**Kick-off: covered belt-driven linear module for rental**

A firm that rents automation equipment to small workshops needs a covered, single-axis, belt-driven linear module. Customers bolt it down for a few weeks, change tools often, run it into its ends and return it dirty. The depot cleans it, greases it and sends it out again. We expect to build 300 a year. This is a premium product: staying in service matters more than the lowest price.

**It must**
- carry 40 kg on a level axis over a 200 mm stroke, with the load's centre up to 100 mm above the tool face
- make a full stroke with that load in 0.5 s, all day
- reach 3 m/s with light tools
- repeat within ±0.1 mm
- survive running into either end with 40 kg at 1.5 m/s, drive off
- bear a leaning hand, 200 N, on its top
- keep out dry dust and chips, indoors, at 5 to 40 °C
- fit 760 x 200 x 110 mm, motor included, and weigh at most 16 kg, so that one person can carry it
- be greased without opening it, and have its wear parts changed with hand tools while the drive stays on the body

**It must fit**
- the firm's stock servo: 750 W, 200 V, 2.39 N m rated, 7.16 N m peak, 5,000 rpm at most, rotor 1.6 kg cm²; body 80 x 80 x 112 mm, 70 mm pilot, four holes on a 90 mm circle, keyed shaft 19 x 40 mm with an M5 thread in its end
- the firm's tool plates: two rows 132 mm apart, with M6 at ±53 mm along the travel, and at ±28.5 mm two M6 on one diagonal and two 6 mm dowels on the other
- benches with pairs of M6 threads 20 mm apart, in two rows 164 mm apart
- the customer's cabinet, which holds the amplifier, stop circuit and 24 V supply, and needs home and both limit signals

Processes and suppliers are open.

**Design reasoning**

**What 40 kg in half a second asks**

A full stroke in 0.5 s, half speeding up and half braking, needs 4 x 0.2 / 0.5² = 3.2 m/s². The load, an estimated 2.3 kg of carriage and the rotor's share come to about 45 kg, so the steady force is 144 N plus friction.

The motor's peak torque sets the highest driving load. With a 2 : 1 reduction, 100 mm of travel per turn of the drive shaft and 6 % belt loss, the carriage gets 282 N rated and 846 N peak. At peak, a load centre 100 mm above the tool face stands 138 mm above the belt.

**Where the motor can go**

The simplest drive puts the motor straight on the drive shaft, sticking out sideways. Half the drive block is 39 mm and the motor 112 mm, so it would reach 151 mm from the centre line. With 88.5 mm on the other side, that is 240 mm against the 200 allowed.

I therefore fold the drive back. The motor lies across the travel behind the drive block, and a short belt on the far side joins the two shafts, 107.2 mm apart. Overall width is 178.5 mm.

The second stage also helps the servo. Driven directly at 100 mm a turn, 42.3 kg would look like 67 times the rotor's inertia; through 2 : 1 it is 17 times. A 10-tooth drive pulley would give the same 50 mm per motor turn without a second stage, but with only five teeth in mesh and a root about 12 mm across.

**Two belts and their pulleys**

Both belts are steel-corded AT5 in grooves without play, for the ±0.1 mm.
- The short belt is 30 mm wide and runs from 23 teeth to 46. Peak torque puts 7.16 N m / 18.3 mm = 390 N on it.
- The main belt is 45 mm wide and runs on 20 teeth. It sees 14.3 N m / 15.9 mm = 900 N.

I estimate their capacity at 580 and 1,060 N at 3,000 rpm of the motor, to be confirmed with the belt supplier.

The 20 teeth are cut on the C45 drive shaft itself, because a loose pulley would have only 3.3 mm of metal over its keyway. Two 6003 bearings sit in one 35 mm bore. The one away from the short belt carries about 0.7 kN from both belts at peak, plus their pretension, against a rating of some 6 kN.

That bore runs 0.7 mm outside the belt's back. A new belt end fed in at the top is led round by turning the shaft, so the drive stays on the body.

The idler has 24 teeth. When the carriage is driven towards it, both its runs are tight and its axle takes 2 x 900 = 1.8 kN. A milled yoke holds it, with 4 mm of take-up.

**Guiding a tall load**

One central rail would stand where the belt runs and take all the roll on one block's width. Two size 15 rails, 90 mm apart, leave the belt its room. The blocks are 66 mm apart along the travel, so peak force gives 846 x 138 / 66 / 2 = 885 N a block, plus 100 N of payload. Such blocks are rated near 11 kN.

**Closing the slot**

A bellows needs folded length at both ends, and chips collect in its folds. I use a stainless spring strip, 90 x 0.15 mm, over an 80 mm slot, with magnet strips holding its edges. Inside the carriage it rises 14 mm over four rollers, and four more lay it down again. At its 45 mm bends the stress is 190,000 x 0.15 / 90 = 317 MPa, a third of hard-rolled 301's yield. Every pass bends it both ways, though, so its fatigue life has to be tested before release. Two ribs of the table pass down through the slot with 1 mm to spare on each side.

Alone, the strip would be dented by a leaning hand. A fixed steel bar, 56 mm wide, therefore lies 0.3 mm under it between the table's ribs, with its tongues screwed down in the end plates. A plain 6 mm flat would sag 1.9 mm under 200 N, with only 1.4 mm to the belt clamp's screws. The bar is 4 mm thick instead, with a rib of 20 x 6 mm below that passes between those screws, and sags 200 x 455³ / (48 x 210,000 x 2,612) = 0.7 mm.

Over the 12 mm gaps beside the bar the strip then dips 1 mm, which bends it to 1.5 x 190,000 x 0.15 x 1 / 12² = 297 MPa. A palm of 80 x 80 mm presses with 0.031 MPa and adds at most 0.75 x 0.031 x (12 / 0.15)² = 149 MPa. Hard-rolled 301 yields at some 950 MPa.

**Running into the ends**

At 1.5 m/s, 42.3 kg carries 48 J and the rotor 3 J. Two elastomer buffers at each end are rated at 58 J together, or 76 J in an emergency. Over 11.5 mm the mean force is 4.4 kN. It acts above the end plate's screws, so each upper M5 takes about 2.7 kN.

A tall load also tips the carriage. Stopping 40 kg from 1.5 m/s in 11.5 mm takes 3.9 kN, 145 mm above the buffers, so each of the two trailing blocks lifts its rail with 3,900 x 145 / 66 / 2 = 4.3 kN. The rail screws stand 60 mm apart, so one or two of them carry that. A stainless M4 yields near 4 kN, so the rail screws are class 12.9 steel. These are mean forces; the peaks will be higher.

**How the pieces are made at 300 a year**

The base, side covers and toe clamps have constant sections and are extruded in 6063-T6. The base's feet are faced first and become the datum for its rail seats. The end plates stand 0.3 mm clear of the bench, so the body rests only on those feet. The bench's thread rows leave room for a body 150 mm wide.

The blocks, plates, saddle and table are milled from 6061-T6; casting tools would be hard to repay at this number. The bar under the strip is milled from C45 flat. Pulleys are turned from hobbed bar, which asks for straight teeth and separate flanges. The carriage cover, rollers and roller frames are acetal.

**Signals and leads**

No cable moves. A bent flag on the carriage passes three slot sensors in a side groove. Their leads lie behind a fence in the toe-clamp groove, leave through a grommet in the drive end plate and end in keyed plugs. The motor has one power and one encoder plug.

**Assembly and depot work**

1. Rails, blocks and saddle go on the base, then the yoke with its idler.
2. The sensors' nuts slide into the side groove. The drive block is built on its end plate and fitted as a unit, followed by the idler end plate.
3. The main belt is threaded, clamped and tensioned, and the yoke locked.
4. Side covers, the bar under the strip, table, strip, roller frames and carriage cover follow.
5. The motor plate, pulleys and motor come next. The motor pulley's outer flange is a removable washer, so the short belt slides straight on. A pull screw tensions it.
6. Sensors, flag and toe clamps finish the module.

Two nipples on the carriage's side grease all four guide blocks.

**Check against the brief**

Two answers from the firm hold up the release, on the puller and on locking the amplifier's speed limit. So do the rail screws' threads in the base and the strip's fatigue test.

- **Stroke and payload:** met on calculation; 200 mm, with about 1 kN on a guide block.
- **Full stroke in 0.5 s:** met on calculation; 144 N plus friction against 282 N rated.
- **3 m/s:** the gearing gives it at 3,600 rpm. Reaching it in half the stroke takes 45 m/s², so only light tools will; the speed limit allows it up to 4 kg. To be tested.
- **±0.1 mm:** to be tested.
- **Overrun at 1.5 m/s:** met for the buffers, with 51 J, and some 2 J more in the pulleys and belts, against 58 J, or 76 J in an emergency. With the load's centre 100 mm up, one M4 rail screw may have to take the 4.3 kN. Stainless would fail there; class 12.9 steel yields at 8.8 mm² x 1,100 MPa = 9.7 kN. The 6.3 mm of thread in the 6063-T6 base is weaker and strips at some 49 mm² x 150 MPa = 7 kN. A peak of twice the mean would tear it, so deeper threads or steel inserts have to be worked out. The rail screws, their threads in the base and the end plates are to be tested.
- **Leaning hand:** met on the side covers, at about 19 MPa against a yield of some 170 MPa. Met on calculation on the dust strip, where the bar sags 0.7 mm of the 1.4 mm between its rib and the clamp caps, and the strip sees at most 446 MPa. To be tested on the carriage cover, whose 2.5 mm middle may sag onto the strip; if it does, the cover needs a stiffer material.
- **Dust and temperature:** to be tested.
- **Size:** met; 685.3 x 178.5 x 96 mm.
- **Mass:** estimated at 15.3 kg, of which the bar under the strip is 1.2 kg; to be weighed.
- **Greasing and wear parts:** met for greasing, belts, strip, rollers and buffers. The idler's bearings sit too tight for hand tools, so the idler is stocked with its bearings fitted and swapped whole. Missed for the shaft's bearings, whose tight fits need a puller or a press. The large pulley sits 1.5 mm from the motor plate, too close for jaws, so it has two M6 threads for a hand puller; would the firm accept such a puller? If not, fits that come apart with hand tools have to be worked out, which the model doesn't have. To be tested for the guides, which should lift out once the saddle and buffers are off. A main-belt change is still long, as the strip, table, bar and side covers come off.
- **Motor, tool plate, bench and cabinet:** met; 70 mm pilot and 90 mm hole circle, tool rows 132 mm apart, clamp holes 20 mm apart in rows 164 mm apart, and home and two limit signals.
- **Cost:** not costed.

Weak spots, of which I accept all but the second:
- The limit sensors trip 0.5 mm beyond the stroke, so an overrun at speed ends in the buffers.
- A fault that drives the carriage at peak force over the whole stroke puts in 846 x 0.2 = 169 J, more than the buffers take. The customer must therefore set the amplifier to cut torque at 1.2 m/s, still well above the half-second stroke's 2 x 0.2 / 0.5 = 0.8 m/s. Just under 1.2 m/s the motor still pushes, so with 40 kg the buffers take 51 x (1.2 / 1.5)² + 846 x 0.0115 = 42 J. For tools up to 4 kg, or 8.8 kg with the carriage and the rotor's share, the limit is 3.2 m/s, and the buffers take 8.8 x 3.2² / 2 + 846 x 0.0115 = 55 J. The pulleys and belts, an estimated 1.5 kg at the belt, add 8 J, which is over the rated 58 J but within the 76 J for an emergency. The label gives both settings, but nothing enforces them: left at 3.2 m/s, the amplifier never cuts with 40 kg, which reaches only (2 x 169 / 45)^0.5 = 2.7 m/s, and the buffers get the full 169 J. This stays open: can the firm see to it that the limit for the customer's heaviest tool is locked in each amplifier? If not, the module needs buffers for some 180 J, as the motor still pushes while they give.
- An inertia ratio of 17 needs careful servo tuning.
- There is no brake, so the axis must stay level.

design.py (build123d, millimetres) builds the pieces and their assembly, and ends with product, the parts list, where each made piece names the folder of its shop programs. Part 1 of 3:

FILE: design.py
"""Enclosed timing-belt linear module: 150 wide, 200 stroke, 750 W servo folded back through a 2 : 1 belt stage."""
from math import asin, cos, degrees, hypot, pi, radians, sin, sqrt, tan
from typing import NamedTuple

from build123d import *


# Body. x runs from the idler end to the drive; the sensors are on the -y side.
LENGTH, WIDTH, HEIGHT = 485, 150, 75
SIDE = WIDTH / 2
END_T = 15
BASE_L = LENGTH - 2 * END_T
DIE_R = 0.4
RELIEF, RELIEF_RAMP, FOOT_Y, OUTER_FOOT_Y = 1, 1.5, (18, 25), 47.5
END_LIFT = 0.3  # the end plates stand clear, so that only the base's milled feet touch the bed
TOE_SLOT_Z, TOE_SLOT_DEPTH = (5, 12.5), 10.5
FENCE_Y, FENCE_Z = (69.6, 71.2), 9.5  # keeps the sensor leads in the back of that slot, away from the toe clamps
BAND_Z, BAND_DEPTH = 16, 1.5
SLOT_Z, SLOT_RIB, SLOT_MOUTH = 29, 8, 3.5
SLOT_LIP, SLOT_ROOM = 2.5, (3, 6.2)  # T-slot for DIN 562 M3 square nuts
WALL_Y, WALL_STEP_Z, WALL_TOP_Y, WALL_TOP = 64, 44.5, 66.5, 67
FLOOR_Z, FLOOR_Y, SEAT_Y, SEAT_Z, SHOULDER = 7, 30, 36, 14, 3

# Side covers and end plates
COVER_START, COVER_R, SKIRT_Z, SKIRT_T = 7, 5, 40, 1.4
COVER_GAP = 0.4
COVER_L = LENGTH - 2 * (COVER_START + COVER_GAP)
OPENING, LIP_T = 40, 4  # half the slot under the strip
COVER_SCREW_Y, COVER_SCREW_PITCH = 70, 202.5
MAGNET_Y, MAGNET_W, MAGNET_T = 43, 3, 1.5
NOTCH_D, REBATE_R = 7, 2
END_SCREWS = [(s * y, z) for y, z in ((68.5, 40), (50.5, 7)) for s in (-1, 1)]
END_DOWEL_Y, END_DOWEL_Z = 41, 7.5
WINDOW, WINDOW_Z = (54, 9), 16.5  # a slot in the drive end plate for each run of the belt
LEAD_D, LEADS_Y, LEADS_Z, GROMMET_D = 2.4, 67, 7, 8

# Toe clamps
TOE_L, TOE_W, TOE_H, TOE_NOSE, TOE_HEEL, TOE_GAP = 40, 13.5, 12, 3.5, 2, 0.1
TOE_HOLE_Y, TOE_HOLE_PITCH = 7, 20
TOE_X = (END_T + TOE_L / 2, 248, LENGTH - END_T - TOE_L / 2)

# Guide: size 15 profile rails (ISO 12090) with square blocks
RAIL_Y, RAIL_W, RAIL_H, RAIL_L, RAIL_PITCH, RAIL_X = 45, 15, 15, 400, 60, 268
RAIL_HOLES = [k * RAIL_PITCH for k in range(-3, 4)]
RAIL_BORE = (7.5, 5.3)
GUIDE_W, GUIDE_H, GUIDE_L, GUIDE_STEEL, GUIDE_CLEAR, GUIDE_HOLES, GUIDE_X = 34, 28, 61.4, 39.4, 4.3, 26, 33
GUIDE_PORT, GUIDE_CAP_DROP = 23, 0.3  # the grease port in the top of the inner end cap

# Grease: two nipples on the table's far side each feed a pair of blocks, through table and saddle
GREASE_X, GREASE_D, O_RING, O_RING_SEAT = GUIDE_X - GUIDE_PORT, 3, (3, 1.5), (6.4, 1.2)

# Travel. Two buffers at each end take 70 J before the saddle's nose meets the drive end plate, 1 short of the strip clamp.
CARRIAGE_X, STROKE, FAR_OVERTRAVEL, NEAR_OVERTRAVEL = 371.5, 200, 5, 1
BUFFER_D, BUFFER_END_D, BUFFER_L, BUFFER_SQUEEZE, BUFFER_Y, BUFFER_Z, STUD_L = 28, 22, 26, 11.5, 47, 51, 8
POST_D, POST_HEAD, POST_NECK = 10, 6, (4.6, 2)

# Belts and pulleys: AT5 (ISO 17396), in grooves without play
# At 3000 rpm of the motor the short belt's teeth bear 580 N and the main belt's 1060 N; peak torque puts 390 N and 900 N on them.
PITCH, CORD, BELT_BACK = 5, 0.61, 1.5
TOOTH_H, TOOTH_TIP, FLANK = 1.2, 2.5, 25
MODULE, TOOTH_BASE = PITCH / pi, TOOTH_TIP + 2 * TOOTH_H * tan(radians(FLANK))
DRIVE_TEETH, IDLER_TEETH, MOTOR_TEETH, LARGE_TEETH = 20, 24, 23, 46
MAIN_W, SHORT_W, SIDE_PLAY = 45, 30, 1
MAIN_FACE, SHORT_FACE = MAIN_W + 2 * SIDE_PLAY, SHORT_W + 2 * SIDE_PLAY
FLANGE_T, IDLER_FLANGE, MOTOR_FLANGE = 1, (43, 32), (42, 30)
RIM_T, BEAD, FLANGE_PLAY = 1, 0.5, 0.1
LARGE_HUB, LARGE_NOSE, LARGE_RECESS, LARGE_PULL = 39, 27, 54, 18
MOTOR_BORE, MOTOR_WEB = 18.96, (14, 2.5)  # 19 R7, and the bore and thickness of the web that seats on the shaft's end
AXIS_Z, IDLER_X, DRIVE_X, SHORT_SPAN = 42, 53, 528, 107.2  # the span suits a belt of 390
IDLER_Z = AXIS_Z - (IDLER_TEETH - DRIVE_TEETH) * MODULE / 2  # the upper run is level
MOTOR_X = DRIVE_X + SHORT_SPAN
LEAD_IN, CENTRE_D, END_PLAY = 0.5, 3, 0.2

# Idler
IDLER_BEARING = (12, 28, 8, 17.1)  # 6001: bore, outside, width, inner ring
IDLER_SEAT, IDLER_SEAT_BAND = 27.975, (-0.01, 0.005)  # the tight end of 28 P7: the aluminium still grips the turning outer rings when warm
IDLER_BORE = 24  # the shoulder between the bearings
YOKE_X, YOKE_BACK, YOKE_L, YOKE_TOP, YOKE_ARM, YOKE_R = 19, 7, 47, 48, (26, 35), 6.5
YOKE_FOOT_T, YOKE_PLAY, TAKE_UP, LOCK_X, LOCK_Y = 8, 0.2, 4, 45, 40
LOCK_WASHER = (4.3, 9, 0.8)
YOKE_W, TENSION_Y = 2 * (RAIL_Y - YOKE_PLAY) + RAIL_W, 31
AXLE_D, AXLE_FLAT, AXLE_SLOT_BACK, AXLE_LEAD_IN = 11.98, 4, 6.2, 1  # 12 g6; the belt draws its flats against the yoke's lugs
CLIP_T, CLIP_GROOVE, CLIP_END, AXLE_GROOVE_D, SHAFT_GROOVE_D = 1, 1.1, 2.5, 11.5, 16.2  # DIN 471
AXLE_CLIP_Y = (MAIN_FACE + END_PLAY) / 2

# Drive block
BLOCK_L, BLOCK_W, BLOCK_H = 85, 78, 64
BLOCK_BACK = DRIVE_X - LENGTH
BLOCK_ROOM, BLOCK_ROOM_R, BLOCK_ROOM_Z = (53, 38), 5.5, -1
BLOCK_SCREW_Y, BLOCK_SCREW_Z = 33, 17
CAP_SIZE, CAP_T, CAP_R, CAP_SCREWS = 60, 5, 4, 52
CAP_SPIGOT, CAP_RECESS, SPIGOT_PLAY = 2, (29, 4), 0.05
SIDE_DOWEL_Z = 24
DRIVE_BEARING = (17, 35, 10, 22.8)  # 6003
JOURNAL_D, STUB_D, STUB_PRESS = 17.01, 16, 0.03  # journals 17 k6, stub 16 r6
COLLAR_D, GUIDE_FLANGE = 22.5, (34, 1.5)
KEY, MOTOR_KEY = (5, 3, 2.3), (6, 3.5, 2.8)  # DIN 6885: width, depth in shaft, depth in hub
STUB_KEY_L, MOTOR_KEY_L = 32, 20
WASHER_D, WASHER_T, WASHER_SINK = 22, 4, 11.2
FLANGE_WASHER_T, FLANGE_WASHER_RIM = 4.5, 1.2

# Second stage
PLATE_L, PLATE_H, PLATE_T = 196, 83, 16
PLATE_END = PLATE_L - PLATE_H / 2
PLATE_BORE, PILOT_SLOT, MOTOR_SLIDE, PLATE_WEB, PLATE_RECESS = 29.5, 70.1, 4, 4, 4
HOOD_H, HOOD_SCREWS = 35, [(-28.5, -37), (-28.5, 37), (52, 0)]
HOOD_WALL, HOOD_R, HOOD_BOSS = 3, 8, 10
BELT_ROOM = PLATE_H - 2 * HOOD_WALL
NUT_PLATE, NUT_PLATE_R, NUT_PLATE_BORE = (76, BELT_ROOM - 0.4, 8), 6.5, 46
NUT_ROOM_L, PULL_Z = NUT_PLATE[0] + MOTOR_SLIDE + 1, PLATE_WEB + NUT_PLATE[2] / 2
SHORT_Y = BLOCK_W / 2 + PLATE_T - PLATE_RECESS + 1.5 + SHORT_FACE / 2
MOTOR_SIZE, MOTOR_L, MOTOR_FLANGE_T, MOTOR_NOTCH, MOTOR_R, ENCODER_L = 80, 112, 8, 15.5, 1, 25
MOTOR_PILOT, MOTOR_PCD, MOTOR_HOLE, MOTOR_SHAFT = (70, 3), 90, 6, (19, 40)  # 80 mm servo face
POWER_BOSS, POWER_AT, ENCODER_BOSS, ENCODER_AT = (10, 18, 18), 72, (6, 9, 6), 108.5

# Carriage; heights are from the floor
SADDLE_Z, SADDLE_T, SADDLE_W, SADDLE_R = SEAT_Z + GUIDE_H, 10, 126, 2
SADDLE_L, SADDLE_TOP = 2 * (LENGTH - END_T - BUFFER_L - NEAR_OVERTRAVEL - CARRIAGE_X), SADDLE_Z + SADDLE_T
LUG_T, LUG_W, LUG_H, NOSE_W, NOSE_R, DATUM_PAD = 7.5, 28, 26, 24, 6.5, (16, 8)
LUG_LOW = BUFFER_Z - LUG_H / 2 - SADDLE_Z
GRIP_L, GRIP_W, GRIP_X, GRIP_SCREWS, GRIP_CAP_T = 50, 57, 32.5, (30, 50), 6
GRIP_DEPTH, GRIP_FLANK = 1.25, 30  # the flanks lean 5 degrees more than the belt's
GRIP_CHANNEL = (MAIN_W + SIDE_PLAY, BELT_BACK - 0.1)  # squeezes the belt's back by a tenth
GRIP_BED = 2 * GRIP_X + GRIP_L
TABLE_L, TABLE_W, TABLE_R, TABLE_Z, TABLE_TOP = 120, 144, 4, 76.5, 91
RIB_Y, RIB_T, RIB_L, RIB_SCREW_X, RIB_HEAD_Z, RIB_DOWEL_X = 34, 10, 96, 38, 78, 29
CHANNEL, HUMP_Z, RAMP_X, HUMP_END, HUMP_R = 46, 87.7, 25, 51, 4.5
PAD_X, PAD_Y, PAD_L, PAD_W, PAD_R, PAD_TOP = 40.5, 66, 39, 12, 2, 96
TOOL_HOLE_X = (28.5, 53)
LID_L, LID_W, LID_R, LID_Z, LID_TOP = 170, 148, 10, 76, 95
SLOPE_W, SLOPE_L, SLOPE, LID_SCREW_X = 102, 21, 22, 15
LID_FIT, LID_ROOM_R, LID_END_ROOM, LID_END_Z = 0.3, 5, (164, 132), 86.2
LID_CREST, LID_CREST_Z = (40, 2 * CHANNEL), 92.5  # room for the strip, which arches between the lift rollers
LID_ROOM, PAD_WINDOW = (TABLE_L + 4, TABLE_W + 2 * LID_FIT), (PAD_L + 2 * LID_FIT, PAD_W + 2 * LID_FIT, PAD_R + LID_FIT)

# Dust strip and its rollers
STRIP_W, STRIP_T, STRIP_END, STRIP_SLOT = 90, 0.15, 2, 3  # the slots let it be drawn flat
STRIP_RISE, STRIP_R, STRIP_SLOPE, LIFT_X = 14, 45, 17, 21.5
STRIP_RUN = (STRIP_RISE - 2 * STRIP_R * (1 - cos(radians(STRIP_SLOPE)))) / sin(radians(STRIP_SLOPE))
LAY_X = LIFT_X + 2 * STRIP_R * sin(radians(STRIP_SLOPE)) + STRIP_RUN * cos(radians(STRIP_SLOPE))
CLAMP_L, CLAMP_T, CLAMP_R, CLAMP_SCREW_X, CLAMP_SCREW_Y = END_T, 5, 1.5, 9, 27.5
ROLLER_D, ROLLER_L, ROLLER_BORE, ROLLER_Y, PIN_D, LIFT_PIN_L = 10, 16, 5.1, 37.5, 5, 50
PIN_SEAT = LIFT_PIN_L - 0.4  # the pin's chamfer seats on the hole's floor, and the carriage cover shuts it in
ROLLER_ROOM, ROLLER_ROOM_R, ROLLER_FLOOR = (13, 17), 2.5, 78.3
PRESS_CLEAR, PRESS_R = 0.5, STRIP_R - STRIP_T - ROLLER_D / 2  # the outer rollers never pinch the strip against the side covers
LIFT_Z, PRESS_Z = HEIGHT + STRIP_RISE - ROLLER_D / 2, HEIGHT + STRIP_T + PRESS_CLEAR + ROLLER_D / 2
PRESS_X = LAY_X - sqrt(PRESS_R ** 2 - (PRESS_R - PRESS_CLEAR) ** 2)
FRAME_L, FRAME_BAR, FRAME_ARM_Y, FRAME_EAR_Y, FRAME_SCREW = 21.5, 6, 54, 64, (59, 81)
FRAME_TOP, FRAME_ARCH_Z, FRAME_R = 85.5, 81, 2
E_CLIP = (4, 9, 0.7)  # DIN 6799: groove, outside, thickness
E_CLIP_Y = ROLLER_Y - ROLLER_L / 2 - 0.3
LABEL_L, LABEL_W, LABEL_T, LABEL_X = 145, 57, 0.1, 89.5

# Strip bar: it bears a leaning hand, and sags 0.7 under 200 N; the rib's depth is from the bar's top
BAR_L, BAR_W, BAR_T, BAR_RIB, BAR_DROP, BAR_EDGE = BASE_L - 1, 2 * (RIB_Y - 1) - RIB_T, 4, (20, 10), 0.3, 1
BAR_END, BAR_TONGUE, BAR_SEAT, BAR_R, BAR_SCREW_X = 6, 40, (20, 41), 3, 10.5

# Sensors and flag
SENSOR_X, SENSOR_HOLES = (166, 351, 377), 19
SENSOR_T, SENSOR_W, SENSOR_H, SENSOR_TOP, SENSOR_GAP, SENSOR_EARS, SENSOR_PLUG = 6.4, 13.4, 22.2, 15.7, (5, 9), (26, 6.2, 3), 16
NUT = (5.5, 1.8)
FLAG_T, FLAG_R, FLAG_HEAD, FLAG_W, FLAG_SCREW_X, FLAG_Z, FLAG_STEP_Z, FLAG_TIP = 1, 1, (31, 9), 10, 10, 83, 76, 38
FLAG_BUSH = (6, 3.2, 2.2)  # outside, bore, length; the flag is clamped on these, not on the acetal
FLAG_Y = TABLE_W / 2 + FLAG_BUSH[2]
FLAG_REACH = SIDE + SENSOR_W / 2 - FLAG_Y - FLAG_T / 2

THREAD = {3: 0.5, 4: 0.7, 5: 0.8, 6: 1}  # pitches
CLEAR = {3: 3.4, 4: 4.5, 5: 5.5, 6: 6.6}  # ISO 273 medium
DOWEL_SLOT = (0.8, 4.03)  # centres and width
UP, DOWN, PLUS_X, MINUS_X, PLUS_Y, MINUS_Y = (0, 0, 1), (0, 0, -1), (1, 0, 0), (-1, 0, 0), (0, 1, 0), (0, -1, 0)
STANDING, HANGING = (Align.CENTER, Align.CENTER, Align.MIN), (Align.CENTER, Align.CENTER, Align.MAX)
BOTH = (-1, 1)


class Holes(NamedTuple):
    """Like holes: their mouths, the way these face, and how they are finished (drill, tap or ream); way: the depth at which the drill's point begins."""
    at: list
    out: tuple
    d: float
    depth: float
    cut: str = "drill"
    through: bool = False
    bore: tuple = (0, 0)
    sink: float = 0
    way: float = 0

    @property
    def core(self):
        return {"drill": self.d, "tap": self.d - THREAD.get(self.d, 0), "ream": self.d - 0.2}[self.cut]

    @property
    def drilled(self):
        return self.way or self.depth + (0 if self.through else {"drill": 0, "tap": 2 * THREAD.get(self.d, 0), "ream": 1}[self.cut])

    def seats(self, below=0):
        """Where the screw heads bear."""
        return [Plane(p, z_dir=self.out).location * Pos(0, 0, -self.bore[1] - below) for p in self.at]


def first_of(pair):
    return pair._replace(at=pair.at[:1])


def corners(length, width):
    return [(i * length / 2, j * width / 2) for i in BOTH for j in BOTH]


def dowels(at, out, depth=6.5):
    return Holes(at, out, 4, depth, "ream", sink=4.6)


# Holes: their depths, and those that other pieces cover
COVER_SCREW_X = [k * COVER_SCREW_PITCH for k in (-1, 0, 1)]
BLOCK_SCREWS = corners(2 * BLOCK_SCREW_Y, 2 * BLOCK_SCREW_Z)
MOTOR_SQUARE = MOTOR_PCD / sqrt(2)
MOTOR_SCREWS = corners(MOTOR_SQUARE, MOTOR_SQUARE)
RIB_SCREWS = [(k * RIB_SCREW_X, s * RIB_Y) for k in (-1, 0, 1) for s in BOTH]
RIB_DOWELS = [(s * RIB_DOWEL_X, s * RIB_Y) for s in BOTH]
GUIDES, PADS, LIFTS = corners(2 * GUIDE_X, 2 * RAIL_Y), corners(2 * PAD_X, 2 * PAD_Y), corners(2 * LIFT_X, 2 * ROLLER_Y)
TOOL_DOWELS = [(s * TOOL_HOLE_X[0], -s * PAD_Y) for s in BOTH]
LUGS, DATUM_PADS = corners(SADDLE_L - LUG_T, 2 * BUFFER_Y), [(s * GUIDE_X, RAIL_Y - (GUIDE_W + DATUM_PAD[1]) / 2) for s in BOTH]
WINDOWS = [(0, AXIS_Z + s * WINDOW_Z) for s in BOTH]

BASE_RAIL_TAPS = Holes([(RAIL_X - LENGTH / 2 + x, s * RAIL_Y, SEAT_Z) for s in BOTH for x in RAIL_HOLES], UP, 4, 7.5, "tap")
BASE_LOCK_TAPS = Holes([(LOCK_X - LENGTH / 2, s * LOCK_Y, SEAT_Z) for s in BOTH], UP, 4, 8.5, "tap")
BASE_COVER_TAPS = Holes([(x, s * COVER_SCREW_Y, WALL_TOP) for s in BOTH for x in COVER_SCREW_X], UP, 4, 10, "tap")
BASE_END_TAPS = [Holes([(s * BASE_L / 2, y, z) for y, z in END_SCREWS], (s, 0, 0), 5, 12.5, "tap") for s in BOTH]
BASE_END_DOWELS = [dowels([(s * BASE_L / 2, j * END_DOWEL_Y, END_DOWEL_Z) for j in BOTH], (s, 0, 0), 6)._replace(way=6) for s in BOTH]
COVER_HOLES = Holes([(x, COVER_SCREW_Y, HEIGHT) for x in COVER_SCREW_X], UP, CLEAR[4], HEIGHT - WALL_TOP, through=True, bore=(7.5, 4.3))
TOE_HOLES = Holes([(s * TOE_HOLE_PITCH / 2, TOE_HOLE_Y, TOE_H) for s in BOTH], UP, CLEAR[6], TOE_H - RELIEF, through=True, bore=(11, 6.5))
END_HOLES = Holes([(0, y, z) for y, z in END_SCREWS], MINUS_X, CLEAR[5], END_T, through=True, bore=(10, 5.8))
END_CLAMP_TAPS = Holes([(CLAMP_SCREW_X, s * CLAMP_SCREW_Y, HEIGHT) for s in BOTH], UP, 4, 8, "tap")
END_BUFFER_TAPS = Holes([(END_T, s * BUFFER_Y, BUFFER_Z) for s in BOTH], PLUS_X, 6, 9.5, "tap")
END_BASE_DOWELS = dowels([(END_T, s * END_DOWEL_Y, END_DOWEL_Z) for s in BOTH], PLUS_X)
END_TENSION_HOLES = Holes([(0, s * TENSION_Y, AXIS_Z) for s in BOTH], MINUS_X, CLEAR[5], END_T, through=True, bore=(9.5, 8))
END_BLOCK_HOLES = Holes([(END_T, y, AXIS_Z + z) for y, z in BLOCK_SCREWS], PLUS_X, CLEAR[5], END_T, through=True, bore=(9.5, 5.5))
END_DOWELS = dowels([(0, s * BLOCK_SCREW_Y, AXIS_Z) for s in BOTH], MINUS_X)
END_LEAD_HOLE = Holes([(0, LEADS_Y, LEADS_Z)], MINUS_X, GROMMET_D, END_T, through=True)
BLOCK_END_TAPS = Holes([(-BLOCK_BACK, y, z) for y, z in BLOCK_SCREWS], MINUS_X, 5, 12, "tap")
BLOCK_END_DOWELS = dowels([(-BLOCK_BACK, s * BLOCK_SCREW_Y, 0) for s in BOTH], MINUS_X, 6)
BLOCK_CAP_TAPS = Holes([(x, -BLOCK_W / 2, z) for x, z in corners(CAP_SCREWS, CAP_SCREWS)], MINUS_Y, 4, 8.5, "tap")
BLOCK_PLATE_TAPS = Holes([(x, BLOCK_W / 2, z) for x, z in corners(CAP_SCREWS, CAP_SCREWS)], PLUS_Y, 5, 11, "tap")
BLOCK_PLATE_DOWELS = dowels([(0, BLOCK_W / 2, s * SIDE_DOWEL_Z) for s in BOTH], PLUS_Y, 6)
CAP_HOLES = Holes([(x, y, 0) for x, y in corners(CAP_SCREWS, CAP_SCREWS)], UP, CLEAR[4], CAP_T, through=True)
PLATE_HOLES = Holes([(x, y, PLATE_T) for x, y in corners(CAP_SCREWS, CAP_SCREWS)], UP, CLEAR[5], PLATE_T, through=True, bore=(9.5, PLATE_RECESS + 5.5))
PLATE_HOOD_TAPS = Holes([(x, y, PLATE_T) for x, y in HOOD_SCREWS], UP, 3, PLATE_T, "tap", through=True)
PLATE_DOWELS = dowels([(0, s * SIDE_DOWEL_Z, 0) for s in BOTH], DOWN)
PLATE_SLOTS = [(SHORT_SPAN + x, y) for x, y in MOTOR_SCREWS]
PLATE_PULL_HOLE = Holes([(PLATE_END, 0, PULL_Z)], PLUS_X, CLEAR[5], PLATE_END - SHORT_SPAN - NUT_ROOM_L / 2, through=True)
NUT_PLATE_TAPS = Holes([(x, y, NUT_PLATE[2]) for x, y in MOTOR_SCREWS], UP, 5, NUT_PLATE[2], "tap", through=True)
NUT_PLATE_PULL_TAP = Holes([(NUT_PLATE[0] / 2, 0, NUT_PLATE[2] / 2)], PLUS_X, 5, (NUT_PLATE[0] - NUT_PLATE_BORE) / 2 + 0.5, "tap", through=True)
HOOD_HOLES = Holes([(x, y, HOOD_H) for x, y in HOOD_SCREWS], UP, CLEAR[3], HOOD_H, through=True, bore=(6, 3.2))
YOKE_TENSION_TAPS = Holes([(YOKE_X - IDLER_X, s * TENSION_Y, AXIS_Z - IDLER_Z) for s in BOTH], MINUS_X, 5, 15, "tap")
YOKE_LUG_HOLES = Holes([(YOKE_X + YOKE_L - IDLER_X, s * TENSION_Y, 0) for s in BOTH], PLUS_X, CLEAR[4], YOKE_X + YOKE_L - IDLER_X - AXLE_FLAT, through=True)
YOKE_SLOTS = Holes([(LOCK_X - IDLER_X, s * LOCK_Y, SEAT_Z + YOKE_FOOT_T - IDLER_Z) for s in BOTH], UP, CLEAR[4], YOKE_FOOT_T, through=True)
AXLE_TAPS = Holes([(AXLE_FLAT, 0, s * TENSION_Y) for s in BOTH], PLUS_X, 4, AXLE_FLAT + AXLE_D / 2, "tap", through=True)
SADDLE_GUIDE_HOLES = Holes([(x + u, y + v, SADDLE_T) for x, y in GUIDES for u, v in corners(GUIDE_HOLES, GUIDE_HOLES)], UP, CLEAR[4], SADDLE_T, through=True, bore=(7.5, 4.5))
SADDLE_RIB_TAPS = Holes([(x, y, SADDLE_T) for x, y in RIB_SCREWS], UP, 5, SADDLE_T, "tap", through=True)
SADDLE_GRIP_TAPS = Holes([(s * GRIP_X + x, y, SADDLE_T) for s in BOTH for x, y in corners(*GRIP_SCREWS)], UP, 4, SADDLE_T, "tap", through=True)
SADDLE_DOWELS = dowels([(x, y, SADDLE_T) for x, y in RIB_DOWELS], UP, 6)
SADDLE_WAYS = [Holes([(i * GREASE_X, s * SADDLE_W / 2, SADDLE_T / 2) for i in BOTH], (0, s, 0), 6, 8, "tap", way=SADDLE_W / 2 + 1) for s in BOTH]
SADDLE_INLETS = Holes([(s * GREASE_X, RIB_Y, SADDLE_T) for s in BOTH], UP, GREASE_D, SADDLE_T / 2, bore=O_RING_SEAT)
SADDLE_OUTLETS = Holes([(x, y, 0) for x, y in corners(2 * GREASE_X, 2 * RAIL_Y)], DOWN, GREASE_D, SADDLE_T / 2)
GRIP_T = AXIS_Z + DRIVE_TEETH * MODULE / 2 - CORD - SADDLE_TOP
GRIP_GROOVES = [(k + 0.5) * PITCH - GRIP_BED / 2 for k in range(round(GRIP_BED / PITCH))]
GRIP_HOLES = Holes([(x, y, GRIP_T) for x, y, _ in SADDLE_GRIP_TAPS.at], UP, CLEAR[4], GRIP_T, through=True)
GRIP_CAP_HOLES = Holes([(x, y, GRIP_CAP_T) for x, y in corners(*GRIP_SCREWS)], UP, CLEAR[4], GRIP_CAP_T, through=True)
TABLE_RIB_HOLES = Holes([(x, y, HUMP_Z) for x, y in RIB_SCREWS], UP, CLEAR[5], HUMP_Z - SADDLE_TOP, through=True, bore=(9.5, HUMP_Z - RIB_HEAD_Z))
TABLE_DOWELS = dowels([(x, y, SADDLE_TOP) for x, y in RIB_DOWELS], DOWN)
TABLE_TOOL_TAPS = Holes([(*p, PAD_TOP) for x in TOOL_HOLE_X for p in corners(2 * x, 2 * PAD_Y) if p not in TOOL_DOWELS], UP, 6, 11, "tap")
TABLE_TOOL_DOWELS = Holes([(x, y, PAD_TOP) for x, y in TOOL_DOWELS], UP, 6, 8, "ream", sink=6.6)
TABLE_LID_TAPS = Holes([(x, y, TABLE_TOP) for x, y in corners(2 * LID_SCREW_X, 2 * PAD_Y)], UP, 4, 9.5, "tap")
TABLE_PIN_HOLES = [Holes([(i * LIFT_X, s * TABLE_W / 2, LIFT_Z) for i in BOTH], (0, s, 0), PIN_D, PIN_SEAT, "ream", sink=5.6, way=PIN_SEAT) for s in BOTH]
TABLE_FRAME_TAPS = [Holes([(s * TABLE_L / 2, j * FRAME_SCREW[0], FRAME_SCREW[1]) for j in BOTH], (s, 0, 0), 3, 7, "tap") for s in BOTH]
TABLE_FLAG_TAPS = Holes([(s * FLAG_SCREW_X, -TABLE_W / 2, FLAG_Z) for s in BOTH], MINUS_Y, 3, 6, "tap")
TABLE_NIPPLE_TAPS = Holes([(s * GREASE_X, TABLE_W / 2, FLAG_Z) for s in BOTH], PLUS_Y, 4, 5.5, "tap", way=TABLE_W / 2 - RIB_Y + 1)
TABLE_RISERS = Holes([(s * GREASE_X, RIB_Y, SADDLE_TOP) for s in BOTH], DOWN, GREASE_D, FLAG_Z - SADDLE_TOP)
LID_HOLES = Holes([(x, y, LID_TOP) for x, y in corners(2 * LID_SCREW_X, 2 * PAD_Y)], UP, CLEAR[4], LID_TOP - TABLE_TOP, through=True, sink=9)
LID_FLAG_HOLES = Holes([(s * FLAG_SCREW_X, -LID_W / 2, FLAG_Z) for s in BOTH], MINUS_Y, FLAG_BUSH[0] + 2 * LID_FIT, (LID_W - TABLE_W) / 2, through=True)
LID_NIPPLE_HOLES = LID_FLAG_HOLES._replace(at=[(s * GREASE_X, LID_W / 2, FLAG_Z) for s in BOTH], out=PLUS_Y)
FRAME_HOLES = Holes([(FRAME_BAR, s * FRAME_SCREW[0], FRAME_SCREW[1]) for s in BOTH], PLUS_X, CLEAR[3], FRAME_BAR, through=True)
FRAME_PIN_HOLES = [Holes([(PRESS_X - TABLE_L / 2, s * FRAME_ARM_Y, PRESS_Z)], (0, s, 0), ROLLER_BORE, FRAME_ARM_Y - CHANNEL, through=True, sink=5.7) for s in BOTH]
CLAMP_HOLES = Holes([(CLAMP_SCREW_X, s * CLAMP_SCREW_Y, CLAMP_T) for s in BOTH], UP, CLEAR[4], CLAMP_T, through=True, sink=9)
BAR_HOLES = Holes([(s * (LENGTH / 2 - BAR_SCREW_X), 0, 0) for s in BOTH], UP, CLEAR[3], BAR_T, through=True, sink=6.75)
END_BAR_TAP = Holes([(BAR_SCREW_X, 0, HEIGHT - BAR_DROP - BAR_T)], UP, 3, 5, "tap")
STRIP_HOLES = [(x - CARRIAGE_X, s * CLAMP_SCREW_Y) for x in (CLAMP_SCREW_X, LENGTH - CLAMP_SCREW_X) for s in BOTH]

# Stations along the drive shaft, from the middle of the block
NEAR_BEARING_Y = CAP_SPIGOT + END_PLAY - BLOCK_W / 2
FAR_BEARING_Y = BLOCK_W / 2 - DRIVE_BEARING[2]
HUB_Y = BLOCK_W / 2
SHAFT_START, STUB_Y, SHAFT_END = NEAR_BEARING_Y - CLIP_END, HUB_Y - 0.5, HUB_Y + LARGE_HUB - 0.5
STUB_KEY_Y = HUB_Y + LARGE_HUB / 2
MOTOR_KEY_AT = MOTOR_SHAFT[1] - MOTOR_KEY_L / 2 - 2
MOTOR_HUB = BLOCK_W / 2 + MOTOR_SHAFT[1] - SHORT_Y + SHORT_FACE / 2  # how deep the motor's shaft lies in its pulley
SHAFT_TAP = Holes([(0, 0, SHAFT_END)], UP, 5, 13, "tap")
LARGE_PULL_TAPS = Holes([(0, s * LARGE_PULL, HUB_Y - SHORT_Y + LARGE_HUB) for s in BOTH], UP, 6, 12, "tap")
POST_L = CARRIAGE_X - STROKE - FAR_OVERTRAVEL - SADDLE_L / 2 - BUFFER_L - END_T
POST_TAP = Holes([(0, 0, POST_L)], UP, 6, 9.5, "tap")

# Spacers: outside, bore, length
NEAR_SPACER = (COLLAR_D, DRIVE_BEARING[0] + 0.1, -MAIN_FACE / 2 - NEAR_BEARING_Y - DRIVE_BEARING[2])
FAR_SPACER = (COLLAR_D, DRIVE_BEARING[0] + 0.1, FAR_BEARING_Y - MAIN_FACE / 2)
END_WASHER = (WASHER_D, CLEAR[5], WASHER_T)
ROLLER = (ROLLER_D, ROLLER_BORE, ROLLER_L)
EDGE = 0.3


def drill(*sets):
    """Cuts sets of holes in the part that is being built."""
    for h in sets:
        with Locations(*[Plane(p, z_dir=h.out) for p in h.at]):
            Cylinder(h.d / 2, h.depth, align=HANGING, mode=Mode.SUBTRACT)
            if h.drilled > h.depth:
                Cylinder(h.core / 2, h.drilled, align=HANGING, mode=Mode.SUBTRACT)
            if h.way:
                with Locations((0, 0, -h.way)):
                    Cone(0, h.core / 2, 0.3 * h.core, align=HANGING, mode=Mode.SUBTRACT)
            if h.bore[0]:
                Cylinder(h.bore[0] / 2, h.bore[1], align=HANGING, mode=Mode.SUBTRACT)
            if h.sink:
                Cone(h.d / 2, h.sink / 2, (h.sink - h.d) / 2, align=HANGING, mode=Mode.SUBTRACT)


def hole_and_slot(pair):
    """Seats for two dowels: a reamed hole, and a slot that points at it and takes up the error in their distance."""
    drill(first_of(pair))
    mouth, lead_in = Plane(pair.at[1], x_dir=Vector(pair.at[1]) - Vector(pair.at[0]), z_dir=-Vector(pair.out)), (pair.sink - pair.d) / 2
    for wider, depth, taper in ((0, pair.depth, 0), (2 * lead_in, lead_in, 45)):
        with BuildSketch(mouth) as slot:
            SlotCenterToCenter(DOWEL_SLOT[0], DOWEL_SLOT[1] + wider)
        extrude(slot.sketch, depth, taper=taper, mode=Mode.SUBTRACT)


def mirrored(half):
    """A whole outline from its +y half."""
    return half + [(-y, z) for y, z in reversed(half)]


def turn(profile, mode=Mode.ADD):
    """Revolves an outline of (radius, z) about the z axis."""
    with BuildSketch(Plane.XZ) as section:
        Polygon(*profile, align=None)
    revolve(section.sketch, Axis.Z, mode=mode)


def underside(z=0):
    """The feet and reliefs that base and end plates share; z is the level of the feet."""
    back = RELIEF_RAMP * z / RELIEF
    return [(FOOT_Y[0] - RELIEF_RAMP, RELIEF), (FOOT_Y[0] - back, z), (FOOT_Y[1] + back, z), (FOOT_Y[1] + RELIEF_RAMP, RELIEF),
            (OUTER_FOOT_Y - RELIEF_RAMP, RELIEF), (OUTER_FOOT_Y - back, z), (SIDE, z)]


# ---------------------------------------------------------------- body

def base_section(stock=0):
    """The extrusion; stock is left under the feet, and on the rail seats and their shoulders."""
    toe, band, lip = SIDE - TOE_SLOT_DEPTH, SIDE - BAND_DEPTH, SIDE - SLOT_LIP
    edge, back = RAIL_Y + RAIL_W / 2 - stock, lip - SLOT_ROOM[0]
    below = [(band, SLOT_RIB / 2), (SIDE, SLOT_RIB / 2), (SIDE, SLOT_MOUTH / 2), (lip, SLOT_MOUTH / 2), (lip, SLOT_ROOM[1] / 2), (back, SLOT_ROOM[1] / 2)]
    seat = [(edge, SEAT_Z + SHOULDER), (edge, SEAT_Z + stock), (SEAT_Y, SEAT_Z + stock), (SEAT_Y, SEAT_Z - 1)]
    fence = [(FENCE_Y[1], TOE_SLOT_Z[0]), (FENCE_Y[1], FENCE_Z), (FENCE_Y[0], FENCE_Z), (FENCE_Y[0], TOE_SLOT_Z[0])]
    half = (underside(-stock) + [(SIDE, TOE_SLOT_Z[0]), *fence, (toe, TOE_SLOT_Z[0]), (toe, TOE_SLOT_Z[1]), (SIDE, TOE_SLOT_Z[1]), (SIDE, BAND_Z), (band, BAND_Z)]
            + [(y, SLOT_Z - dz) for y, dz in below] + [(y, SLOT_Z + dz) for y, dz in reversed(below)]
            + [(band, WALL_TOP), (WALL_TOP_Y, WALL_TOP), (WALL_TOP_Y, WALL_STEP_Z + WALL_TOP_Y - WALL_Y), (WALL_Y, WALL_STEP_Z), (WALL_Y, SEAT_Z + SHOULDER)]
            + seat + [(FLOOR_Y, FLOOR_Z)])
    with BuildSketch() as section:
        Polygon(*mirrored(half), align=None)
        fillet([v for v in section.vertices() if abs(v.Y) > 0.1 and not (SEAT_Y - 1 < abs(v.X) < edge + 1 and v.Y > FLOOR_Z)], DIE_R)
    return section.sketch


def make_base():
    with BuildPart() as base:
        extrude(Plane.YZ * base_section(), BASE_L / 2, both=True)
        drill(BASE_RAIL_TAPS, BASE_LOCK_TAPS, BASE_COVER_TAPS, *BASE_END_TAPS, *BASE_END_DOWELS)
    return base.part


def cover_section():
    under, groove = HEIGHT - LIP_T, MAGNET_W / 2 + 0.1
    with BuildSketch() as section:
        Polygon((SIDE, SKIRT_Z), (SIDE, HEIGHT), (MAGNET_Y + groove, HEIGHT), (MAGNET_Y + groove, HEIGHT - MAGNET_T), (MAGNET_Y - groove, HEIGHT - MAGNET_T),
                (MAGNET_Y - groove, HEIGHT), (OPENING, HEIGHT), (OPENING, under), (WALL_Y - LIP_T, under), (WALL_Y, WALL_TOP),
                (SIDE - SKIRT_T, WALL_TOP), (SIDE - SKIRT_T, SKIRT_Z), align=None)
        fillet(section.vertices().group_by(Axis.X)[-1].sort_by(Axis.Y)[-1], COVER_R)
        fillet([*section.vertices().group_by(Axis.X)[0], *section.vertices().group_by(Axis.Y)[0]], DIE_R)
    return section.sketch


def make_side_cover():
    with BuildPart() as cover:
        extrude(Plane.YZ * cover_section(), COVER_L / 2, both=True)
        drill(COVER_HOLES)
    return cover.part


def toe_section():
    with BuildSketch() as section:
        Polygon((TOE_GAP, RELIEF), (TOE_W - TOE_HEEL, RELIEF), (TOE_W - TOE_HEEL, 0), (TOE_W, 0), (TOE_W, TOE_H), (-TOE_NOSE, TOE_H),
                (-TOE_NOSE, TOE_SLOT_Z[0]), (TOE_GAP, TOE_SLOT_Z[0]), align=None)
        fillet(section.vertices(), DIE_R)
    return section.sketch


def make_toe_clamp():
    with BuildPart() as clamp:
        extrude(Plane.YZ * toe_section(), TOE_L / 2, both=True)
        drill(TOE_HOLES)
    return clamp.part


def rebate_edge():
    skirt, lip, under, low = SIDE - SKIRT_T - COVER_GAP, OPENING - COVER_GAP, WALL_TOP - COVER_GAP, SKIRT_Z - REBATE_R
    return [(lip, HEIGHT + 5), (lip, under), (skirt, under), (skirt, low), (SIDE + 5, low)]


def end_plate():
    """What both end plates share: x = 0 is the outer face, and the side covers lie in the rebates."""
    with BuildPart() as plate:
        with BuildSketch(Plane.YZ) as outline:
            Polygon(*mirrored(underside(END_LIFT) + [(SIDE, HEIGHT)]), align=None)
            fillet(outline.vertices().group_by(Axis.Y)[-1], COVER_R)
            with Locations([(s * SIDE, SLOT_Z) for s in BOTH]):
                Circle(NOTCH_D / 2, mode=Mode.SUBTRACT)  # in line with the sensor slot
        extrude(amount=END_T)
        with BuildSketch(Plane.YZ.offset(COVER_START)) as rebate:  # round corners
            Polygon(*rebate_edge(), (SIDE + 5, HEIGHT + 5), align=None)
            fillet(rebate.vertices(), REBATE_R)
            mirror(about=Plane.YZ)
        extrude(amount=END_T, mode=Mode.SUBTRACT)
        with BuildSketch(Plane.XY.offset(HEIGHT)):  # seat of the strip bar's tongue
            with Locations((END_T, 0)):
                RectangleRounded(*BAR_SEAT, BAR_R)
        extrude(amount=-BAR_DROP - BAR_T, mode=Mode.SUBTRACT)
        drill(END_HOLES, END_CLAMP_TAPS, END_BUFFER_TAPS, END_BAR_TAP)
        hole_and_slot(END_BASE_DOWELS)
    return plate.part


def make_idler_end_plate():
    with BuildPart() as plate:
        add(end_plate())
        drill(END_TENSION_HOLES)
    return plate.part


def make_drive_end_plate():
    with BuildPart() as plate:
        add(end_plate())
        with BuildSketch(Plane.YZ):
            with Locations(WINDOWS):
                SlotOverall(*WINDOW)
        extrude(amount=END_T, mode=Mode.SUBTRACT)
        drill(END_BLOCK_HOLES, END_LEAD_HOLE)
        hole_and_slot(END_DOWELS)
    return plate.part


def post_profile():
    """An M6 stud, a stem that passes over the yoke's foot, and a head that seats the buffer."""
    (neck, relief), crest, stem, head = POST_NECK, POST_TAP.d / 2, POST_D / 2, BUFFER_END_D / 2
    return [(0, -STUD_L), (neck / 2, -STUD_L), (crest, crest - neck / 2 - STUD_L), (crest, -relief), (neck / 2, -relief), (neck / 2, 0), (stem, 0),
            (stem, POST_L - POST_HEAD - head + stem), (head, POST_L - POST_HEAD), (head, POST_L), (0, POST_L)]


def make_buffer_post():
    with BuildPart() as post:
        turn(post_profile())
        drill(POST_TAP)
    return post.part


# ---------------------------------------------------------------- drive

def make_drive_block():
    """The bore runs 0.7 outside the belt's back: an end that is fed in on top is led round by turning the shaft, and no tooth can jump."""
    seat = DRIVE_BEARING[1] / 2
    with BuildPart() as block:
        with Locations((BLOCK_L / 2 - BLOCK_BACK, 0, 0)):
            Box(BLOCK_L, BLOCK_W, BLOCK_H)
        with BuildSketch(Plane.YZ.offset(-BLOCK_BACK)):
            with Locations((0, BLOCK_ROOM_Z)):
                RectangleRounded(*BLOCK_ROOM, BLOCK_ROOM_R)
        extrude(amount=BLOCK_BACK, mode=Mode.SUBTRACT)
        Cylinder(seat, BLOCK_W, rotation=(90, 0, 0), mode=Mode.SUBTRACT)  # 35 H7, one bore for both bearings
        chamfer([e for e in block.edges().filter_by(GeomType.CIRCLE) if e.radius == seat and abs(e.center().Y) > BLOCK_W / 2 - 1], LEAD_IN)
        drill(BLOCK_END_TAPS, BLOCK_END_DOWELS, BLOCK_CAP_TAPS, BLOCK_PLATE_TAPS, BLOCK_PLATE_DOWELS)
    return block.part


def make_bearing_cover():
    with BuildPart() as cover:
        with BuildSketch():
            RectangleRounded(CAP_SIZE, CAP_SIZE, CAP_R)
        extrude(amount=-CAP_T)
        Cylinder((DRIVE_BEARING[1] - SPIGOT_PLAY) / 2, CAP_SPIGOT, align=STANDING)
        chamfer(cover.edges().group_by(Axis.Z)[-1], LEAD_IN)
        with Locations((0, 0, CAP_SPIGOT)):
            Cylinder(CAP_RECESS[0] / 2, CAP_RECESS[1], align=HANGING, mode=Mode.SUBTRACT)
        drill(CAP_HOLES)
    return cover.part


def belt_room(end, radius):
    """The room round the short belt, with the boss of the middle screw standing in it."""
    with BuildSketch() as room:
        Rectangle(end, BELT_ROOM, align=(Align.MIN, Align.CENTER))
        fillet(room.vertices().group_by(Axis.X)[-1], radius)
        Circle(BELT_ROOM / 2)
        with Locations(HOOD_SCREWS[-1]):
            Circle(HOOD_BOSS / 2, mode=Mode.SUBTRACT)
    return room.sketch


def make_motor_plate():
    """Its origin lies on the drive shaft. A screw in its end draws nut plate and motor back to tension the short belt; the motor's screws lock them."""
    with BuildPart() as plate:
        with BuildSketch():
            with Locations(((PLATE_L - PLATE_H) / 2, 0)):
                Rectangle(PLATE_L, PLATE_H)
            Circle(PLATE_BORE / 2, mode=Mode.SUBTRACT)
            with Locations((SHORT_SPAN, 0)):
                SlotCenterToCenter(MOTOR_SLIDE, PILOT_SLOT, mode=Mode.SUBTRACT)
        extrude(amount=PLATE_T)
        chamfer(plate.faces().sort_by(Axis.Z)[0].inner_wires().sort_by(Axis.X)[-1].edges(), LEAD_IN)
        extrude(Plane.XY.offset(PLATE_T) * belt_room(SHORT_SPAN + NUT_ROOM_L / 2, NUT_PLATE_R), -PLATE_RECESS, mode=Mode.SUBTRACT)
        with BuildSketch(Plane.XY.offset(PLATE_WEB)):
            with Locations((SHORT_SPAN, 0)):
                RectangleRounded(NUT_ROOM_L, BELT_ROOM, NUT_PLATE_R)
        extrude(amount=PLATE_T - PLATE_WEB, mode=Mode.SUBTRACT)
        with BuildSketch():
            with Locations(PLATE_SLOTS):
                SlotCenterToCenter(MOTOR_SLIDE, CLEAR[5])
        extrude(amount=PLATE_WEB, mode=Mode.SUBTRACT)
        drill(PLATE_HOLES, PLATE_HOOD_TAPS, PLATE_PULL_HOLE)
        hole_and_slot(PLATE_DOWELS)
    return plate.part


def make_nut_plate():
    with BuildPart() as plate:
        with BuildSketch():
            RectangleRounded(*NUT_PLATE[:2], NUT_PLATE_R)
            Circle(NUT_PLATE_BORE / 2, mode=Mode.SUBTRACT)
        extrude(amount=NUT_PLATE[2])
        chamfer(plate.faces().sort_by(Axis.Z)[0].outer_wire().edges(), LEAD_IN)
        drill(NUT_PLATE_TAPS, NUT_PLATE_PULL_TAP)
    return plate.part


def make_belt_cover():
    with BuildPart() as cover:
        with Locations(((PLATE_L - PLATE_H) / 2, 0, 0)):
            Box(PLATE_L, PLATE_H, HOOD_H, align=STANDING)
        extrude(belt_room(PLATE_END - HOOD_WALL, HOOD_R), HOOD_H - HOOD_WALL, mode=Mode.SUBTRACT)
        drill(HOOD_HOLES)
    return cover.part


def centre_hole(z):
    return [(0, z + CENTRE_D / 2 / tan(radians(30))), (CENTRE_D / 2, z)]


def tip_radius(teeth):
    return teeth * MODULE / 2 - CORD


def cut_teeth(teeth, face):
    """Grooves for an AT5 belt, the first on +x."""
    side = [(tip_radius(teeth) - TOOTH_H, TOOTH_TIP / 2), (tip_radius(teeth), TOOTH_BASE / 2)]
    with BuildSketch() as grooves:
        with PolarLocations(0, teeth):
            Polygon(*[(x, -y) for x, y in side], *reversed(side), align=None)
    extrude(grooves.sketch, face / 2, both=True, mode=Mode.SUBTRACT)


def shaft_profile():
    journal, tip, stub, c = JOURNAL_D / 2, tip_radius(DRIVE_TEETH), (STUB_D + STUB_PRESS) / 2, LEAD_IN
    groove, face = NEAR_BEARING_Y - CLIP_GROOVE, MAIN_FACE / 2
    return [*centre_hole(SHAFT_START), (journal - c, SHAFT_START), (journal, SHAFT_START + c), (journal, groove), (SHAFT_GROOVE_D / 2, groove),
            (SHAFT_GROOVE_D / 2, NEAR_BEARING_Y), (journal, NEAR_BEARING_Y), (journal, -face), (tip, -face), (tip, face), (journal, face),
            (journal, STUB_Y - c), (stub, STUB_Y), (stub, SHAFT_END - 2 * c), (stub - c, SHAFT_END), (0, SHAFT_END)]


def keyway(d, at, length, key):
    with BuildSketch(Plane((d / 2 - key[1], 0, at), x_dir=UP, z_dir=PLUS_X)) as slot:
        SlotOverall(length, key[0])
    extrude(slot.sketch, key[0], mode=Mode.SUBTRACT)


def make_drive_shaft():
    """The main belt's pulley is cut on the shaft itself."""
    with BuildPart() as shaft:
        turn(shaft_profile())
        cut_teeth(DRIVE_TEETH, MAIN_FACE)
        keyway(STUB_D, STUB_KEY_Y, STUB_KEY_L, KEY)
        drill(SHAFT_TAP)
    return shaft.part


def hub_keyway(bore, key, start, end):
    with Locations((0, 0, start)):
        Box(bore / 2 + key[2], key[0], end - start, align=(Align.MIN, Align.CENTER, Align.MIN), mode=Mode.SUBTRACT)


def rim(flange, face, rolled):
    """The thin rim that carries a flange, from its inner root outward; it is rolled over the flange."""
    out, inside, z = flange[1] / 2, flange[1] / 2 - RIM_T, face / 2
    if rolled:
        return [(inside, z), (inside, z + FLANGE_T + BEAD), (out + BEAD, z + FLANGE_T + BEAD), (out + BEAD, z + FLANGE_T), (out, z + FLANGE_T), (out, z)]
    top = z + FLANGE_T + BEAD * (RIM_T + BEAD) / RIM_T
    return [(inside, z), (inside, top), (out, top), (out, z)]


def flanged_pulley(teeth, face, flange, upper, lower, rolled, lower_rim=True):
    """upper, lower: the bore's outline from each face inward, as (radius, depth)."""
    up, down = [[(r, face / 2 - depth) for r, depth in reversed(bore)] + (rim(flange, face, rolled) if rimmed else []) + [(tip_radius(teeth), face / 2)]
                for bore, rimmed in ((upper, True), (lower, lower_rim))]
    turn(up + [(r, -z) for r, z in reversed(down)])
    cut_teeth(teeth, face)


def stepped_bore(d, depth, beyond):
    return [(d / 2 + LEAD_IN, 0), (d / 2, LEAD_IN), (d / 2, depth), (beyond / 2, depth)]


IDLER_SEATS = stepped_bore(IDLER_SEAT, IDLER_BEARING[2], IDLER_BORE)
MOTOR_SEAT = stepped_bore(MOTOR_BORE, MOTOR_HUB, MOTOR_WEB[0])
WASHER_SEAT = stepped_bore(WASHER_D + 0.5, SHORT_FACE - MOTOR_HUB - MOTOR_WEB[1], MOTOR_WEB[0])


def make_idler_pulley(rolled=True):
    with BuildPart() as pulley:
        flanged_pulley(IDLER_TEETH, MAIN_FACE, IDLER_FLANGE, IDLER_SEATS, IDLER_SEATS, rolled)
    return pulley.part


def make_motor_pulley(rolled=True):
    """+z faces the motor, and has the rolled flange. Tight and keyed, it is oiled and drawn on by a stud in the shaft's thread until its web seats."""
    with BuildPart() as pulley:
        flanged_pulley(MOTOR_TEETH, SHORT_FACE, MOTOR_FLANGE, MOTOR_SEAT, WASHER_SEAT, rolled, lower_rim=False)
        hub_keyway(MOTOR_SHAFT[0], MOTOR_KEY, -SHORT_FACE / 2, SHORT_FACE / 2)
    return pulley.part


def large_pulley_outside():
    z, start, tip = SHORT_FACE / 2, HUB_Y - SHORT_Y, tip_radius(LARGE_TEETH)
    return [(COLLAR_D / 2, start), (COLLAR_D / 2, start + 1), (LARGE_NOSE / 2, start + 1), (LARGE_NOSE / 2, -z), (tip, -z), (tip, z)]


def make_large_pulley():
    """Tight and keyed, it is oiled and drawn on by a stud in the shaft's thread until its nose clamps the far bearing's inner ring.

    Two threads in its hub take a hand puller."""
    z, bore, start = SHORT_FACE / 2, STUB_D / 2, HUB_Y - SHORT_Y
    with BuildPart() as pulley:
        turn([(bore + LEAD_IN, start), *large_pulley_outside(), (LARGE_RECESS / 2, z), (LARGE_RECESS / 2, start + LARGE_HUB),
              (bore, start + LARGE_HUB), (bore, start + LEAD_IN)])
        cut_teeth(LARGE_TEETH, SHORT_FACE)
        hub_keyway(STUB_D, KEY, start, start + LARGE_HUB)
        drill(LARGE_PULL_TAPS)
    return pulley.part


def flange(outside, bore):
    with BuildPart() as ring:
        with BuildSketch():
            Circle(outside / 2)
            Circle((bore + FLANGE_PLAY) / 2, mode=Mode.SUBTRACT)
        extrude(amount=FLANGE_T)
    return ring.part


def make_pulley_flange():
    return flange(*IDLER_FLANGE)


def make_motor_pulley_flange():
    return flange(*MOTOR_FLANGE)


def sleeve(outside, bore, length):
    with BuildPart() as ring:
        Cylinder(outside / 2, length, align=STANDING)
        chamfer(ring.edges().filter_by(GeomType.CIRCLE), EDGE)
        Cylinder(bore / 2, length, align=STANDING, mode=Mode.SUBTRACT)
    return ring.part


def flanged_spacer(outside, bore, length):
    """It lies between the shaft's teeth and an inner ring, and guides the belt's edge."""
    with BuildPart() as ring:
        Cylinder(GUIDE_FLANGE[0] / 2, GUIDE_FLANGE[1], align=STANDING)
        chamfer(ring.edges().sort_by(Axis.Z)[0], EDGE)
        Cylinder(outside / 2, length, align=STANDING)
        Cylinder(bore / 2, length, align=STANDING, mode=Mode.SUBTRACT)
    return ring.part


def make_near_spacer():
    return flanged_spacer(*NEAR_SPACER)


def make_far_spacer():
    return flanged_spacer(*FAR_SPACER)

def make_end_washer():
    with BuildPart() as washer:
        add(sleeve(*END_WASHER))
        drill(Holes([(0, 0, WASHER_T)], UP, END_WASHER[1], WASHER_T, through=True, sink=WASHER_SINK))
    return washer.part


FLANGE_WASHER_HOLE = Holes([(0, 0, FLANGE_WASHER_T)], UP, CLEAR[5], FLANGE_WASHER_T, through=True, sink=WASHER_SINK)


def make_flange_washer():
    """It keeps the motor pulley on and is its outer flange; without it, the short belt slides straight on and off both pulleys."""
    with BuildPart() as washer:
        Cylinder(WASHER_D / 2, FLANGE_WASHER_T, align=STANDING)
        with Locations((0, 0, FLANGE_WASHER_T)):
            Cylinder(MOTOR_FLANGE[0] / 2, FLANGE_WASHER_RIM, align=HANGING)
        chamfer(washer.edges().filter_by(GeomType.CIRCLE).group_by(SortBy.RADIUS)[-1] + washer.edges().group_by(Axis.Z)[0], EDGE)
        drill(FLANGE_WASHER_HOLE)
    return washer.part


# ---------------------------------------------------------------- idler

def axle_profile():
    r, groove, end = AXLE_D / 2, AXLE_GROOVE_D / 2, YOKE_ARM[1]
    inner = AXLE_CLIP_Y + CLIP_T - CLIP_GROOVE
    half = [(r, inner), (groove, inner), (groove, inner + CLIP_GROOVE), (r, inner + CLIP_GROOVE), (r, end - LEAD_IN), (r - LEAD_IN, end), (0, end)]
    return [(x, -z) for x, z in reversed(half)] + half


def make_idler_axle():
    """Two circlips keep the idler on it, so that both drop into the yoke as one; the shoulders of its flats centre it."""
    with BuildPart() as axle:
        turn(axle_profile())
        with Locations([(AXLE_FLAT, 0, s * YOKE_ARM[1]) for s in BOTH]):
            Box(AXLE_D, AXLE_D, 2 * (YOKE_ARM[1] - YOKE_ARM[0]) + END_PLAY, align=(Align.MIN, Align.CENTER, Align.CENTER), mode=Mode.SUBTRACT)
        drill(AXLE_TAPS)
    return axle.part


def make_yoke():
    """Its origin lies on the idler's axis; its feet slide between the rail shoulders of the base.

    The tension screws are turned from outside, and the lock screws from above, past the buffer posts."""
    back, foot, top, c = YOKE_X - IDLER_X, SEAT_Z - IDLER_Z, YOKE_TOP - IDLER_Z, AXLE_LEAD_IN
    with BuildPart() as yoke:
        with Locations((back + YOKE_L / 2, 0, foot)):
            Box(YOKE_L, YOKE_W, YOKE_FOOT_T, align=STANDING)
            Box(YOKE_L, 2 * YOKE_ARM[1], top - foot, align=STANDING)
        with BuildSketch(Plane.XY.offset(foot)):
            with Locations((back + YOKE_BACK + YOKE_L / 2, 0)):
                RectangleRounded(YOKE_L, 2 * YOKE_ARM[0], YOKE_R)
            with Locations([p[:2] for p in YOKE_SLOTS.at]):
                SlotCenterToCenter(2 * TAKE_UP, YOKE_SLOTS.d)
        extrude(amount=top - foot, mode=Mode.SUBTRACT)
        with BuildSketch(Plane.XZ):  # the axle's seats
            Polygon((-AXLE_SLOT_BACK, -AXLE_D / 2), (AXLE_FLAT, -AXLE_D / 2), (AXLE_FLAT, top - c), (AXLE_FLAT + c, top),
                    (-AXLE_SLOT_BACK - c, top), (-AXLE_SLOT_BACK, top - c), align=None)
        extrude(amount=YOKE_ARM[1], both=True, mode=Mode.SUBTRACT)
        drill(YOKE_TENSION_TAPS, YOKE_LUG_HOLES)
    return yoke.part


# ---------------------------------------------------------------- carriage

def saddle_plan():
    """Corners (x, y, radius); the nose is on +x."""
    x, y, tip = SADDLE_L / 2, SADDLE_W / 2, SADDLE_L / 2 + BUFFER_L - BUFFER_SQUEEZE
    half = [(-x, -y, SADDLE_R), (x, -y, SADDLE_R), (x, -NOSE_W / 2, NOSE_R), (tip, -NOSE_W / 2, SADDLE_R)]
    return half + [(u, -v, r) for u, v, r in reversed(half)]


def make_saddle():
    """The lugs meet the buffers and place the guide blocks endwise; two pads square it to the blocks of the +y rail."""
    with BuildPart() as saddle:
        with BuildSketch() as plan:
            Polygon(*[p[:2] for p in saddle_plan()], align=None)
            for x, y, r in saddle_plan():
                fillet(plan.vertices().sort_by_distance((x, y))[0], r)
        extrude(amount=SADDLE_T)
        with Locations([(x, y, LUG_LOW) for x, y in LUGS]):
            Box(LUG_T, LUG_W, LUG_H, align=STANDING)
        with Locations([(x, y, LUG_LOW) for x, y in DATUM_PADS]):
            Box(*DATUM_PAD, -LUG_LOW, align=STANDING)
        chamfer(saddle.edges().group_by(Axis.Z)[0], LEAD_IN)
        drill(SADDLE_GUIDE_HOLES, SADDLE_RIB_TAPS, SADDLE_GRIP_TAPS, SADDLE_DOWELS, *SADDLE_WAYS, SADDLE_INLETS, SADDLE_OUTLETS)
    return saddle.part


def make_belt_clamp():
    """Both ends of the main belt lie in its grooves, each under a cap of its own."""
    mouth = TOOTH_TIP / 2 + GRIP_DEPTH * tan(radians(GRIP_FLANK))
    with BuildPart() as clamp:
        Box(GRIP_BED, GRIP_W, GRIP_T, align=STANDING)
        with BuildSketch(Plane.XZ):
            with Locations([(x, GRIP_T) for x in GRIP_GROOVES]):
                Polygon(*mirrored([(TOOTH_TIP / 2, -GRIP_DEPTH), (mouth, 0)]), align=None)
        extrude(amount=GRIP_W / 2, both=True, mode=Mode.SUBTRACT)
        drill(GRIP_HOLES)
    return clamp.part


def make_clamp_cap():
    """Its lands seat on the clamp on both sides of the belt."""
    with BuildPart() as cap:
        Box(GRIP_L, GRIP_W, GRIP_CAP_T, align=STANDING)
        Box(GRIP_L, *GRIP_CHANNEL, align=STANDING, mode=Mode.SUBTRACT)
        drill(GRIP_CAP_HOLES)
    return cap.part


def slopes(start, top, angle, run, width):
    """Cuts a slope at each end, falling outward from x = start."""
    with BuildSketch(Plane.XZ) as wedge:
        Polygon((start, top), (start + run, top - run * tan(radians(angle))), (start + run, top), align=None)
        mirror(about=Plane.YZ)
    extrude(wedge.sketch, width / 2, both=True, mode=Mode.SUBTRACT)
